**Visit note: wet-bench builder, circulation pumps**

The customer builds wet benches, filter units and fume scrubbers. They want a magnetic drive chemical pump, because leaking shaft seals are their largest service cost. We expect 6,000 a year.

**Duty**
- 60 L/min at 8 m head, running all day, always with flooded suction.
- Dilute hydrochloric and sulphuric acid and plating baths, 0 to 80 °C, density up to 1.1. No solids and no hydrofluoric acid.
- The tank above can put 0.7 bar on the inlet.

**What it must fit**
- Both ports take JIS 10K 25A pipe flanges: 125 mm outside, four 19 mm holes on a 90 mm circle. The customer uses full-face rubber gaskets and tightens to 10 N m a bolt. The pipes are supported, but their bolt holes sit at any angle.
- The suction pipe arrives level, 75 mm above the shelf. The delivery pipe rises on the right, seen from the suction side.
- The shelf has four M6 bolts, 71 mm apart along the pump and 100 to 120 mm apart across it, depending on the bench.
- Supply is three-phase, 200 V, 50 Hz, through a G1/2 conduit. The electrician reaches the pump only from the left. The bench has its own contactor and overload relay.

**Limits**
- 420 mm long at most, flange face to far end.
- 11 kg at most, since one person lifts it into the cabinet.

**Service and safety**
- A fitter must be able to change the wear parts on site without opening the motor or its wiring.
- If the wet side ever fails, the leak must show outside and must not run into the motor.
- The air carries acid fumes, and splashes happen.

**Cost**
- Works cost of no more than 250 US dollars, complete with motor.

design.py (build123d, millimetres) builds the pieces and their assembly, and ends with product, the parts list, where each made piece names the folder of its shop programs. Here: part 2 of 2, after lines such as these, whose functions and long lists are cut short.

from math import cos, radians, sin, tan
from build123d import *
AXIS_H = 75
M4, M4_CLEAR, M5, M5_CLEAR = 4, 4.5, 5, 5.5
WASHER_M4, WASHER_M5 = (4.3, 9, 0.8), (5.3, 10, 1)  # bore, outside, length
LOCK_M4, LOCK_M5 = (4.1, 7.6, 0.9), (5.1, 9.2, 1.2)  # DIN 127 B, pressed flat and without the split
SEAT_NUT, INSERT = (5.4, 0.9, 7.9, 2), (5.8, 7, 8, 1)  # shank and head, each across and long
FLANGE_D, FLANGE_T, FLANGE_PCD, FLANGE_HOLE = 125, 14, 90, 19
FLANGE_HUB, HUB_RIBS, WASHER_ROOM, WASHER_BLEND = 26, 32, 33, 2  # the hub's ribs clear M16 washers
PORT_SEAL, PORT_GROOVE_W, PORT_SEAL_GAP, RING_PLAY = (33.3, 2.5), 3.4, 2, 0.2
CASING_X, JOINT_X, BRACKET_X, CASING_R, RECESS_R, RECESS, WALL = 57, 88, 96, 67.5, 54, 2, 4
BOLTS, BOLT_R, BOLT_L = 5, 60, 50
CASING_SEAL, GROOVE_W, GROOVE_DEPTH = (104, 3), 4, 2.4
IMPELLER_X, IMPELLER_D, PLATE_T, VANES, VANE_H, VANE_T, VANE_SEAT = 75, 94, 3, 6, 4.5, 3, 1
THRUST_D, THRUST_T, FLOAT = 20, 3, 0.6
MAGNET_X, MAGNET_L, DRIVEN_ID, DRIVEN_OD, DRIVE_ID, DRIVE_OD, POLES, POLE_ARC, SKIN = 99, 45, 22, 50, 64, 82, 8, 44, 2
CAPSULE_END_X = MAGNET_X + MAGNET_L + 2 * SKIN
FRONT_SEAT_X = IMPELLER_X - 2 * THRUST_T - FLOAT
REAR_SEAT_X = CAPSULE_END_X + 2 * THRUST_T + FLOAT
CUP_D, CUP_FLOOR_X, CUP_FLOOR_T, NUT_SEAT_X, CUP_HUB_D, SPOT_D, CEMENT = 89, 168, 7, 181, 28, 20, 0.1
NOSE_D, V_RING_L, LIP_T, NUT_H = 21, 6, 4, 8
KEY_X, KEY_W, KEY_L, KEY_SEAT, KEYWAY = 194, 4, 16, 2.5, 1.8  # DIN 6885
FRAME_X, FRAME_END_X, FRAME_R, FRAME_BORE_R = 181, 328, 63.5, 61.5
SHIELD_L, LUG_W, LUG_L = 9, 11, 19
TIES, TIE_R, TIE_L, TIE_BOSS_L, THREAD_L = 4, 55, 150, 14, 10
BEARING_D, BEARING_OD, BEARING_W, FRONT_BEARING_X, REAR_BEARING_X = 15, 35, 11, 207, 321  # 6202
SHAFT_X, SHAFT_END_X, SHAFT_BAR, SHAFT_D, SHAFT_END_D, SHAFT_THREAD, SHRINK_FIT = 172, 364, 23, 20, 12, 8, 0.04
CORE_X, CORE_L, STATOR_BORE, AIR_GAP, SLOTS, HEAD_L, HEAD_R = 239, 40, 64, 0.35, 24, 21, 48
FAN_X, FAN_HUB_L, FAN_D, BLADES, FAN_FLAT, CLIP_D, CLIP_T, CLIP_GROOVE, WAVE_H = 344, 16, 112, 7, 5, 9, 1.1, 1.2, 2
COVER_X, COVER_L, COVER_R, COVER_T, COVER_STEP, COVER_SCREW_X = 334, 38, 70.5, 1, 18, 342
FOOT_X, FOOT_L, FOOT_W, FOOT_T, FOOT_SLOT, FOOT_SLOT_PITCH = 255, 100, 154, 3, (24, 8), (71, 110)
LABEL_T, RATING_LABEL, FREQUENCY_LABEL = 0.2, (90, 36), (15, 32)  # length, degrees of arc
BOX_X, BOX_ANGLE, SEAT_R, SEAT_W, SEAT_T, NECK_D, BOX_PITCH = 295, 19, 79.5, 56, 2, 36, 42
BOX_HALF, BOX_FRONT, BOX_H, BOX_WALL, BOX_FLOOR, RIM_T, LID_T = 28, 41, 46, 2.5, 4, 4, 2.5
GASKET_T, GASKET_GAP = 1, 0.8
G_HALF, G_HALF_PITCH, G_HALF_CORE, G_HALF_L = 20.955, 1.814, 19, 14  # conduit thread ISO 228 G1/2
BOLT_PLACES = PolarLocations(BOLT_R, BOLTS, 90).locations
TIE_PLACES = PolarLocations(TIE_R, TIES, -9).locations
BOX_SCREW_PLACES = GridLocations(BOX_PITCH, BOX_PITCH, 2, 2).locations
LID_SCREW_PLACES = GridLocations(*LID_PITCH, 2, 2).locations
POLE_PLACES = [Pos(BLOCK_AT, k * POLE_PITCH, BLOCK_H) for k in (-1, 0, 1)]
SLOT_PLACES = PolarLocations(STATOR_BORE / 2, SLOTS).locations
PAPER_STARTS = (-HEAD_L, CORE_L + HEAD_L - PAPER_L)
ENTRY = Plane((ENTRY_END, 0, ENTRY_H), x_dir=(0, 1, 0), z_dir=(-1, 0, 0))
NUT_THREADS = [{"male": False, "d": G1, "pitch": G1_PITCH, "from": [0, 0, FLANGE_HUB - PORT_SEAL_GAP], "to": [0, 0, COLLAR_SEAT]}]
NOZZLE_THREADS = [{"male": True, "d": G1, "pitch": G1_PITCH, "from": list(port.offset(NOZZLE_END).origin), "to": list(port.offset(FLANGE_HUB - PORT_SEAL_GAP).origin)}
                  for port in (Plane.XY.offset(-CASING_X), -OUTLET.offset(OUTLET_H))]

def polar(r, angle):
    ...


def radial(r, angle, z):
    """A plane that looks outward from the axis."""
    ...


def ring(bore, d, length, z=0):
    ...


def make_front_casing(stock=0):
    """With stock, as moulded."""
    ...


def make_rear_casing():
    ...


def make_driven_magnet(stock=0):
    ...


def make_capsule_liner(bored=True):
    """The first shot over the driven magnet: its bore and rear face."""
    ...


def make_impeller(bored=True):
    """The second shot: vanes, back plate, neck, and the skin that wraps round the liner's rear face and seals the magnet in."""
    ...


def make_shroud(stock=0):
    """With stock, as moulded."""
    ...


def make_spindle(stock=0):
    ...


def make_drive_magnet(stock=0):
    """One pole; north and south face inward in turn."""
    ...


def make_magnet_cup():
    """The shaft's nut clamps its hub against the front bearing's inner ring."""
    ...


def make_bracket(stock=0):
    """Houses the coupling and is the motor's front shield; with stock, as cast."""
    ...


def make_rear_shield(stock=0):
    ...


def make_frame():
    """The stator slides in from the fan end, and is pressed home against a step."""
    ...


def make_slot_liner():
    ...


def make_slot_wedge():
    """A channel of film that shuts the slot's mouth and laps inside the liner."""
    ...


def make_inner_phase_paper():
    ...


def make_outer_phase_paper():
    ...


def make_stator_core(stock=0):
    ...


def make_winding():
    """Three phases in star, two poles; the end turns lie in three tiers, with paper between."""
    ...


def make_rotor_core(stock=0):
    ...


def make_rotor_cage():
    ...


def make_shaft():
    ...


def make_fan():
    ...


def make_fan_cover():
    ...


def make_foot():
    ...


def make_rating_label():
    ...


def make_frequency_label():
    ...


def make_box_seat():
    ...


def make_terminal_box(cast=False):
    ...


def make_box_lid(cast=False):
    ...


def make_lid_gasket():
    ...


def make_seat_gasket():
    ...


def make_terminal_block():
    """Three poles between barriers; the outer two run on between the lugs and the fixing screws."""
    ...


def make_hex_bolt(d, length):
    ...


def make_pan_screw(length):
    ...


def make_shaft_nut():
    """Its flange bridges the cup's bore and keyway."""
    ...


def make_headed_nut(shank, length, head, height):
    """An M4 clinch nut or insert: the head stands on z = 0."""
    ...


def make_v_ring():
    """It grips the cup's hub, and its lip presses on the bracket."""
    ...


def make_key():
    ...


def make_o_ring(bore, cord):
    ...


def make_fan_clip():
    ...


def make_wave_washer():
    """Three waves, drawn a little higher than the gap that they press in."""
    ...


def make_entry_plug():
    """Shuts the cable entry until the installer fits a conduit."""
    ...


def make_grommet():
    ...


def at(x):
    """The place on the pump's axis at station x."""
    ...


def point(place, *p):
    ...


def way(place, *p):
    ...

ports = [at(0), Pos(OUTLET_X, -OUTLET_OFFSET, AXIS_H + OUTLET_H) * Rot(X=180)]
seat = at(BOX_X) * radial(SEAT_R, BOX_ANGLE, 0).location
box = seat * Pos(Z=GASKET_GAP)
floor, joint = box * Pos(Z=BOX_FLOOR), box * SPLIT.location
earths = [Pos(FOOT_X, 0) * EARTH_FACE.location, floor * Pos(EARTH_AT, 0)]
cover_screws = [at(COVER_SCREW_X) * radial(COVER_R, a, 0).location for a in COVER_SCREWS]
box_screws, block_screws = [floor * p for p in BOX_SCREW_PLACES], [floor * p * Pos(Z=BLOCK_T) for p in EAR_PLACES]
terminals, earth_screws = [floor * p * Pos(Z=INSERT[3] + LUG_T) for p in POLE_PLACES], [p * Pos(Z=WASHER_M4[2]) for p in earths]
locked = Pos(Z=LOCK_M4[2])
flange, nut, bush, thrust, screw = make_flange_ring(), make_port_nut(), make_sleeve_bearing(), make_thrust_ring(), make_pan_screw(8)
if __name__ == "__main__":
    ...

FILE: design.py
    liner, wedge, magnet, bearings = make_slot_liner(), make_slot_wedge(), make_drive_magnet(), [at(FRONT_BEARING_X), at(REAR_BEARING_X)]

    assembly = Compound(children=[
        at(CASING_X) * make_front_casing(),  # Front casing-1
        *[p * flange for p in ports],  # Flange ring
        *[p * Rot(Z=20) * nut for p in ports],  # Port nut
        *[p * Pos(Z=FLANGE_HUB - PORT_SEAL_GAP / 2) * make_o_ring(*PORT_SEAL) for p in ports],  # Port O-ring
        at(JOINT_X) * make_rear_casing(),  # Rear casing-1
        at(JOINT_X + GROOVE_DEPTH / 2) * make_o_ring(*CASING_SEAL),  # Casing O-ring-1
        *[at(CASING_X - WASHER_M5[2]) * p * ring(*WASHER_M5) for p in BOLT_PLACES],  # Casing washer
        *[at(CASING_X - WASHER_M5[2] - LOCK_M5[2]) * p * ring(*LOCK_M5) for p in BOLT_PLACES],  # Lock washer
        *[at(CASING_X - WASHER_M5[2] - LOCK_M5[2]) * p * Rot(Y=180) * make_hex_bolt(M5, BOLT_L) for p in BOLT_PLACES],  # Casing bolt
        at(FRONT_SEAT_X) * make_spindle(),  # Spindle-1
        *[at(x) * thrust for x in (FRONT_SEAT_X, REAR_SEAT_X - THRUST_T)],  # Thrust ring
        at(IMPELLER_X) * make_impeller(),  # Impeller-1
        at(IMPELLER_X - VANE_H) * make_shroud(),  # Shroud-1
        at(MAGNET_X) * make_driven_magnet(),  # Driven magnet-1
        at(MAGNET_X) * make_capsule_liner(),  # Capsule liner-1
        *[p * bush for p in (at(IMPELLER_X), at(CAPSULE_END_X) * Rot(Y=180))],  # Sleeve bearing
        *[at(MAGNET_X) * Rot(Z=360 * k / POLES) * magnet for k in range(POLES)],  # Drive magnet
        at(MAGNET_X) * Rot(Z=90) * make_magnet_cup(),  # Magnet cup-1
        at(FRONT_BEARING_X - LIP_T - V_RING_L) * make_v_ring(),  # V-ring-1
        at(KEY_X) * radial(SHAFT_END_D / 2 - KEY_SEAT, 90, 0).location * make_key(),  # Key-1
        at(NUT_SEAT_X) * Rot(Y=180) * make_shaft_nut(),  # Shaft nut-1
        at(BRACKET_X) * make_bracket(),  # Bracket-1
        at(FRAME_X) * make_frame(),  # Frame-1
        Pos(FOOT_X, 0) * make_foot(),  # Foot-1
        at(CORE_X) * make_stator_core(),  # Stator core-1
        *[at(CORE_X) * p * liner for p in SLOT_PLACES],  # Slot liner
        at(CORE_X) * make_winding(),  # Winding-1
        *[at(CORE_X) * p * wedge for p in SLOT_PLACES],  # Slot wedge
        *[at(CORE_X + z) * make_inner_phase_paper() for z in PAPER_STARTS],  # Inner phase paper
        *[at(CORE_X + z) * make_outer_phase_paper() for z in PAPER_STARTS],  # Outer phase paper
        at(CORE_X) * make_rotor_core(),  # Rotor core-1
        at(CORE_X) * make_rotor_cage(),  # Rotor cage-1
        at(SHAFT_X) * make_shaft(),  # Shaft-1
        *[p * ring(BEARING_D, 21.4, BEARING_W) for p in bearings],  # Bearing inner ring
        *[p * ring(21.8, BEARING_OD, BEARING_W) for p in bearings],  # Bearing outer ring
        at(REAR_BEARING_X + BEARING_W) * make_wave_washer(),  # Wave washer-1
        at(FRAME_END_X) * make_rear_shield(),  # Rear shield-1
        *[at(FRAME_END_X + SHIELD_L) * p * ring(*LOCK_M5) for p in TIE_PLACES],  # Tie washer
        *[at(FRAME_END_X + SHIELD_L + LOCK_M5[2]) * p * make_hex_bolt(M5, TIE_L) for p in TIE_PLACES],  # Tie bolt
        at(FAN_X) * make_fan(),  # Fan-1
        at(FAN_X + FAN_HUB_L + 0.05) * Rot(Z=90) * make_fan_clip(),  # Fan clip-1
        at(COVER_X) * make_fan_cover(),  # Fan cover-1
        *[p * locked * make_hex_bolt(M4, 8) for p in cover_screws],  # Cover screw
        at(214) * Rot(Z=180 - RATING_LABEL[1]) * make_rating_label(),  # Rating label-1
        at(COVER_X + 0.5) * Rot(Z=79) * make_frequency_label(),  # Frequency label-1
        seat * make_box_seat(),  # Box seat-1
        *[seat * p * Pos(Z=-SEAT_T) * Rot(X=180) * make_headed_nut(*SEAT_NUT) for p in BOX_SCREW_PLACES],  # Seat nut
        *[p * make_grommet() for p in (seat * Pos(Z=FRAME_R + SEAT_T - SEAT_R), floor)],  # Grommet
        seat * Pos(Z=(GASKET_GAP - GASKET_T) / 2) * make_seat_gasket(),  # Seat gasket-1
        box * make_terminal_box(),  # Terminal box-1
        box * ENTRY.location * make_entry_plug(),  # Entry plug-1
        *[p * locked * make_pan_screw(12) for p in box_screws],  # Box screw
        floor * make_terminal_block(),  # Terminal block-1
        *[p * locked * screw for p in block_screws],  # Block screw
        *[floor * p * make_headed_nut(*INSERT) for p in POLE_PLACES],  # Terminal insert
        *[p * locked * screw for p in terminals],  # Terminal screw
        *[p * ring(*WASHER_M4) for p in earths],  # Earth washer
        earth_screws[0] * locked * screw,  # Earth screw-1
        earth_screws[1] * locked * make_pan_screw(6),  # Box earth screw-1
        *[p * ring(*LOCK_M4) for p in cover_screws + box_screws + block_screws + terminals + earth_screws],  # Spring washer
        joint * Pos(Z=(GASKET_GAP - GASKET_T) / 2) * make_lid_gasket(),  # Lid gasket-1
        box * make_box_lid(),  # Box lid-1
        *[joint * p * Pos(Z=GASKET_GAP + LID_T) * screw for p in LID_SCREW_PLACES],  # Lid screw
    ])

    def made(material, finish, *names):
        return {n: {"folder": n.lower().replace(" ", "_"), "material": material, "finish": finish} for n in names}

    def copies(name, count):
        return [f"{name}-{k + 1}" for k in range(count)]

    def put(names, direction, travel):
        return {"put": [names] if isinstance(names, str) else names, "from": direction, "travel": travel}

    FRONT, REAR, TOP, OUT = [-1, 0, 0], [1, 0, 0], [0, 0, 1], way(box, 0, 0, 1)
    BLACK, GREY, PRIMER = "#1f2023 plastic", "#bfc3c8 paint", "#8d9094 paint"
    pieces = {
        **made("PP-GF30", BLACK, "Front casing", "Rear casing", "Port nut", "Impeller", "Shroud", "Capsule liner", "Fan"),
        **made("PP-GF30", "#34373d plastic", "Flange ring"),
        **made("ceramic Al2O3", "white ceramic", "Spindle", "Thrust ring"),
        **made("graphite", "dark grey", "Sleeve bearing"),  # bearing carbon
        **made("ceramic ferrite magnet", "dark grey", "Driven magnet", "Drive magnet"),
        **made("cast iron", "black paint", "Magnet cup"),
        **made("aluminium A380", GREY, "Bracket", "Rear shield", "Terminal box", "Box lid"),
        **made("aluminium A380", "aluminium", "Rotor cage"),
        **made("steel DC01", GREY, "Frame", "Foot", "Box seat"),
        **made("steel DC01", "#d2d2d7 paint", "Fan cover"),
        **made("electrical steel M400-50A", PRIMER, "Stator core", "Rotor core"),
        **made("copper winding", "copper", "Winding"),
        **made("steel C45", PRIMER, "Shaft"),
        **made("rubber NBR", "grey rubber", "Seat gasket", "Lid gasket"),
        **made("PBT-GF30 V0", BLACK, "Terminal block"),
        **made("polyester film", "white plastic", "Rating label", "Frequency label", "Slot liner", "Slot wedge", "Inner phase paper", "Outer phase paper"),
        "Port O-ring": {"bought": "ORING 33.3x2.5", "material": "rubber FKM"},
        "Casing O-ring": {"bought": "ORING 104x3", "material": "rubber FKM"},
        "Casing bolt": {"bought": f"ISO4017 M5x{BOLT_L}", "material": "stainless steel 304", "finish": "stainless steel"},
        "Casing washer": {"bought": "ISO7089 M5", "material": "stainless steel 304", "finish": "stainless steel"},
        **{name: {"bought": f"lock washer DIN 127 B{d}", "material": "stainless steel 304", "finish": "stainless steel", "grams": grams}
           for name, d, grams in (("Spring washer", M4, 0.2), ("Lock washer", M5, 0.4), ("Tie washer", M5, 0.4))},
        "Key": {"bought": f"parallel key DIN 6885 A 4x4x{KEY_L}", "material": "steel C45", "finish": "steel", "grams": 1.9},
        "V-ring": {"bought": "V-ring shaft seal VA-20", "material": "rubber FKM", "finish": "black rubber", "grams": 2},
        "Shaft nut": {"bought": "serrated flange nut DIN 6923 M8", "material": "cold-heading steel C10C", "finish": "zinc steel", "grams": 7,
                      "threads": [{"male": False, "d": SHAFT_THREAD, "pitch": 1.25, "from": [0, 0, 0], "to": [0, 0, NUT_H]}]},
        "Bearing inner ring": {"bought": "BEARING 6202"},  # 6202-2Z, greased for life
        "Bearing outer ring": {"bought": "BEARING 6202"},
        "Wave washer": {"bought": "wave spring washer 34.4 x 28 x 0.5, free height 3", "material": "spring steel", "finish": "blackened steel", "grams": 1, "flexible": True},
        "Tie bolt": {"bought": f"hexagon tie bolt M5x{TIE_L}", "material": "bolt steel 23MnB4", "finish": "zinc steel", "grams": 24,
                     "threads": [{"male": True, "d": M5, "pitch": 0.8, "from": [0, 0, 22 - TIE_L], "to": [0, 0, -TIE_L]}]},
        "Fan clip": {"bought": "DIN6799 9"},
        "Cover screw": {"bought": "ISO4017 M4x8"},
        "Grommet": {"bought": "rubber grommet, bore 8, for a 12 hole", "material": "rubber NBR", "finish": "black rubber", "grams": 1},
        "Entry plug": {"bought": "blanking plug G1/2", "material": "PA6", "finish": "#bfc3c8 plastic", "grams": 4,
                       "threads": [{"male": True, "d": G_HALF, "pitch": G_HALF_PITCH, "from": [0, 0, 0], "to": [0, 0, 9]}]},
        "Box screw": {"bought": "ISO7045 M4x12"},
        **{name: {"bought": "ISO7045 M4x8"} for name in ("Block screw", "Terminal screw", "Earth screw", "Lid screw")},
        "Terminal insert": {"bought": "flanged heat-set insert M4, head 8 x 1", "material": "brass C360", "finish": "brass", "grams": 1,
                            "threads": [{"male": False, "d": M4, "pitch": 0.7, "from": [0, 0, INSERT[3]], "to": [0, 0, -INSERT[1]]}]},
        "Box earth screw": {"bought": "ISO7045 M4x6"},
        "Seat nut": {"bought": "CLINCH M4"},
        "Earth washer": {"bought": "ISO7089 M4"},
    }
    pieces["Front casing"]["threads"], pieces["Port nut"]["threads"] = NOZZLE_THREADS, NUT_THREADS
    rotor = ["Shaft-1", "Rotor core-1", "Rotor cage-1", *copies("Bearing inner ring", 2), "Key-1", "Magnet cup-1", *copies("Drive magnet", POLES),
             "V-ring-1", "Shaft nut-1", "Fan-1", "Fan clip-1"]
    impeller = ["Impeller-1", "Shroud-1", "Driven magnet-1", "Capsule liner-1", *copies("Sleeve bearing", 2)]
    springs, liners, wedges = copies("Spring washer", 15), copies("Slot liner", SLOTS), copies("Slot wedge", SLOTS)
    papers = copies("Inner phase paper", 2) + copies("Outer phase paper", 2)
    phases = list(zip("UVW", ("red", "white", "black"), POLE_PLACES, (-1, 0, 1)))
    product = {
        "name": "Magnetic drive chemical pump",
        "yearly": 6000,
        "pieces": pieces,
        "bodies": {"frame": ["Frame-1"], "rotor": rotor, "impeller": impeller, "inlet flange": ["Flange ring-1"], "outlet flange": ["Flange ring-2"]},
        "joins": [["Foot-1", "Frame-1", "weld"], ["Box seat-1", "Frame-1", "weld"],  # spot welds
                  *[[name, "Box seat-1", "press"] for name in copies("Seat nut", 4)],  # self-clinching
                  ["Stator core-1", "Frame-1", "press"], *[[name, "Stator core-1", "glue"] for name in liners],
                  *[[name, "Winding-1", "glue"] for name in liners + wedges + papers],  # bonded by the impregnating varnish
                  ["Rotor cage-1", "Rotor core-1", "overmould"], ["Rotor core-1", "Shaft-1", "press"],
                  *[[name, "Shaft-1", "press"] for name in copies("Bearing inner ring", 2)],
                  ["Fan-1", "Shaft-1", "press"], *[[name, "Magnet cup-1", "glue"] for name in copies("Drive magnet", POLES)],
                  ["Capsule liner-1", "Driven magnet-1", "overmould"], ["Impeller-1", "Driven magnet-1", "overmould"],
                  ["Impeller-1", "Capsule liner-1", "overmould"], ["Shroud-1", "Impeller-1", "weld"],  # ultrasonic
                  ["Sleeve bearing-1", "Impeller-1", "press"], ["Sleeve bearing-2", "Capsule liner-1", "press"],
                  *[[name, "Terminal block-1", "press"] for name in copies("Terminal insert", 3)],  # knurled and heat-set
                  ["Rating label-1", "Frame-1", "glue"], ["Frequency label-1", "Fan cover-1", "glue"]],
        "joints": [{"name": "motor", "type": "hinge", "on": "frame", "moves": "rotor", "at": [CORE_X, 0, AXIS_H], "axis": FRONT},
                   {"name": "impeller", "type": "hinge", "on": "frame", "moves": "impeller", "at": [MAGNET_X, 0, AXIS_H], "axis": FRONT},
                   *[{"name": name, "type": "hinge", "on": "frame", "moves": name, "at": point(p, 0, 0, FLANGE_T), "axis": way(p, 0, 0, 1)}
                     for name, p in zip(("inlet flange", "outlet flange"), ports)]],  # free until the pipe's bolts hold them
        "couples": [{"follows": "impeller", "drive": "motor", "ratio": 1, "between": ["Driven magnet-1", "Drive magnet-1"]}],  # by magnets, without contact; overload slips it
        "order": [
            {"put": ["Foot-1"]}, put("Frame-1", TOP, 40), {"group": "seat", "steps": [{"put": ["Box seat-1"]}, put(copies("Seat nut", 4), way(box, 0, 0, -1), 10)]}, put("@seat", OUT, 30),
            {"group": "stator", "steps": [
                {"put": ["Stator core-1"]}, put(liners, REAR, 50), put(wedges, REAR, 50),  # wedges and coils are drawn in at one stroke
                {"put": ["Winding-1"], "in_place": "wound"}, put(papers[::2], FRONT, 25), put(papers[1::2], REAR, 25)]},
            put("@stator", REAR, 120), put("Grommet-1", OUT, 30), put("Bracket-1", FRONT, 40),
            {"group": "rotor", "steps": [
                {"put": ["Rotor core-1"]}, put("Rotor cage-1", REAR, 60), put("Shaft-1", FRONT, 140),  # the cage is cast in place
                put(["Bearing inner ring-1", "Bearing outer ring-1"], FRONT, 50), put(["Bearing inner ring-2", "Bearing outer ring-2"], REAR, 50), put("Key-1", TOP, 6)]},
            put("@rotor", REAR, 180), put("Wave washer-1", REAR, 40), put("Rear shield-1", REAR, 50),
            put(copies("Tie washer", TIES), REAR, 20), put(copies("Tie bolt", TIES), REAR, 170),
            {"group": "cup", "steps": [{"put": ["Magnet cup-1"]}, put(copies("Drive magnet", POLES), FRONT, 55), put("V-ring-1", REAR, 15)]},
            put("@cup", FRONT, 115), put("Shaft nut-1", FRONT, 90),  # 15 N m, with the shaft held by the fan's flat
            put("Fan-1", REAR, 30), put("Fan clip-1", [0, 0, -1], 16), put("Fan cover-1", REAR, 40),
            *[put(name, way(p, 0, 0, 1), 15) for names in (springs, copies("Cover screw", 4)) for name, p in zip(names, cover_screws)],
            put("Seat gasket-1", OUT, 20), put("Terminal box-1", OUT, 30), put(springs[4:8], OUT, 60), put(copies("Box screw", 4), OUT, 60),
            put("Grommet-2", OUT, 50), put("Entry plug-1", REAR, 20),
            {"group": "block", "steps": [{"put": ["Terminal block-1"]}, put(copies("Terminal insert", 3), OUT, 20)]},
            put("@block", OUT, 50), put(springs[8:13], OUT, 50), put(copies("Block screw", 2), OUT, 50), put(copies("Terminal screw", 3), OUT, 50),
            *[put(name, way(earths[0], 0, 0, 1), 10) for name in ("Earth washer-1", springs[13], "Earth screw-1")],
            *[put(name, OUT, 50) for name in ("Earth washer-2", springs[14], "Box earth screw-1")],
            put("Lid gasket-1", OUT, 50), put("Box lid-1", OUT, 50), put(copies("Lid screw", 4), way(joint, 0, 0, 1), 20),
            {"group": "impeller", "steps": [
                {"put": ["Driven magnet-1"]}, put("Capsule liner-1", REAR, 55), put("Impeller-1", FRONT, 55),  # both shots are moulded in place
                put("Sleeve bearing-1", FRONT, 30), put("Sleeve bearing-2", REAR, 25), put("Shroud-1", FRONT, 15)]},
            {"group": "wet end", "steps": [
                {"put": ["Rear casing-1"]}, put("Thrust ring-2", FRONT, 70), put("Spindle-1", FRONT, 80), put("@impeller", FRONT, 90),
                put("Thrust ring-1", FRONT, 20), put("Casing O-ring-1", FRONT, 40), put("Front casing-1", FRONT, 45)]},
            put("@wet end", FRONT, 70), *[put(copies(name, BOLTS), FRONT, 60) for name in ("Casing washer", "Lock washer", "Casing bolt")],  # crosswise, to 1.2 N m
            *[put(f"{name}-{k + 1}", side, 30) for k, side in enumerate((FRONT, TOP)) for name in ("Port O-ring", "Flange ring", "Port nut")],
            put("Rating label-1", [0, -1, 0], 20), put("Frequency label-1", TOP, 20)],
        "harnesses": [{  # the star point lies in the winding; the supply cable is the installer's
            "name": f"Lead {net}", "after": "Grommet-1",  # drawn out while the frame is open; the lug is crimped on above the box
            "ends": {"coil": {"on": "Winding-1", "by": "lead", "at": point(seat, *polar(2, 120 * side), HEAD_R - SEAT_R), "out": OUT},
                     "pole": {"on": f"Terminal screw-{side + 2}", "by": "ring M4", "at": point(floor * pole, 0, 0, INSERT[3]), "out": REAR, "row": OUT,
                              "after": f"Terminal screw-{side + 2}", "fitted_in_place": True}},
            "runs": [["coil", 115 - 5 * side, point(seat, *polar(2, 120 * side), -10), point(floor, *polar(2, 120 * side), 3), point(floor, 2, 4 + 3 * side, 26),
                      point(floor, 18, 2 + 12 * side, 24), point(floor, 10, 12 * side - 3, 12), "pole"]],
            "wires": [[net, "coil.1", "pole.1", f"AWG20 silicone {colour}", 1.2]]} for net, colour, pole, side in phases],
        "show": [{"move": {"inlet flange": 90, "outlet flange": 90}, "seconds": 1.5}, {"move": {"motor": 1440}, "seconds": 4.5, "steady": True}],
        "stands": False, "mounted": ["Foot-1"],
        "spec": {"volts": 200, "watts": 250, "rpm": 2900, "bar": 2.1, "range_c": [0, 80], "grams": 8700,
                 "meets": ["HCl", "H2SO4", "plating bath"],
                 "wetted": ["Front casing-1", "Rear casing-1", "Impeller-1", "Shroud-1", "Capsule liner-1", "Spindle-1", "Casing O-ring-1",
                            *[c for name in ("Port nut", "Port O-ring", "Sleeve bearing", "Thrust ring") for c in copies(name, 2)]],
                 "mates": [*[[name, "PCD 90, JIS 10K 25A flange", point(p, 0, 0, 0), way(p, 0, 0, -1)] for name, p in zip(copies("Flange ring", 2), ports)],
                           ["Terminal box-1", "G1/2"]],
                 "flows": [{"of": "dilute acid", "bar": 2.1, "in": point(ports[0], 0, 0, 1), "out": point(ports[1], 0, 0, 1), "bore": 19}],
                 "loads": [{"in": "Front casing-1", "bar": 2.1}, {"in": "Rear casing-1", "bar": 2.1}, {"joint": "motor", "newton_metres": 0.82}]},
    }
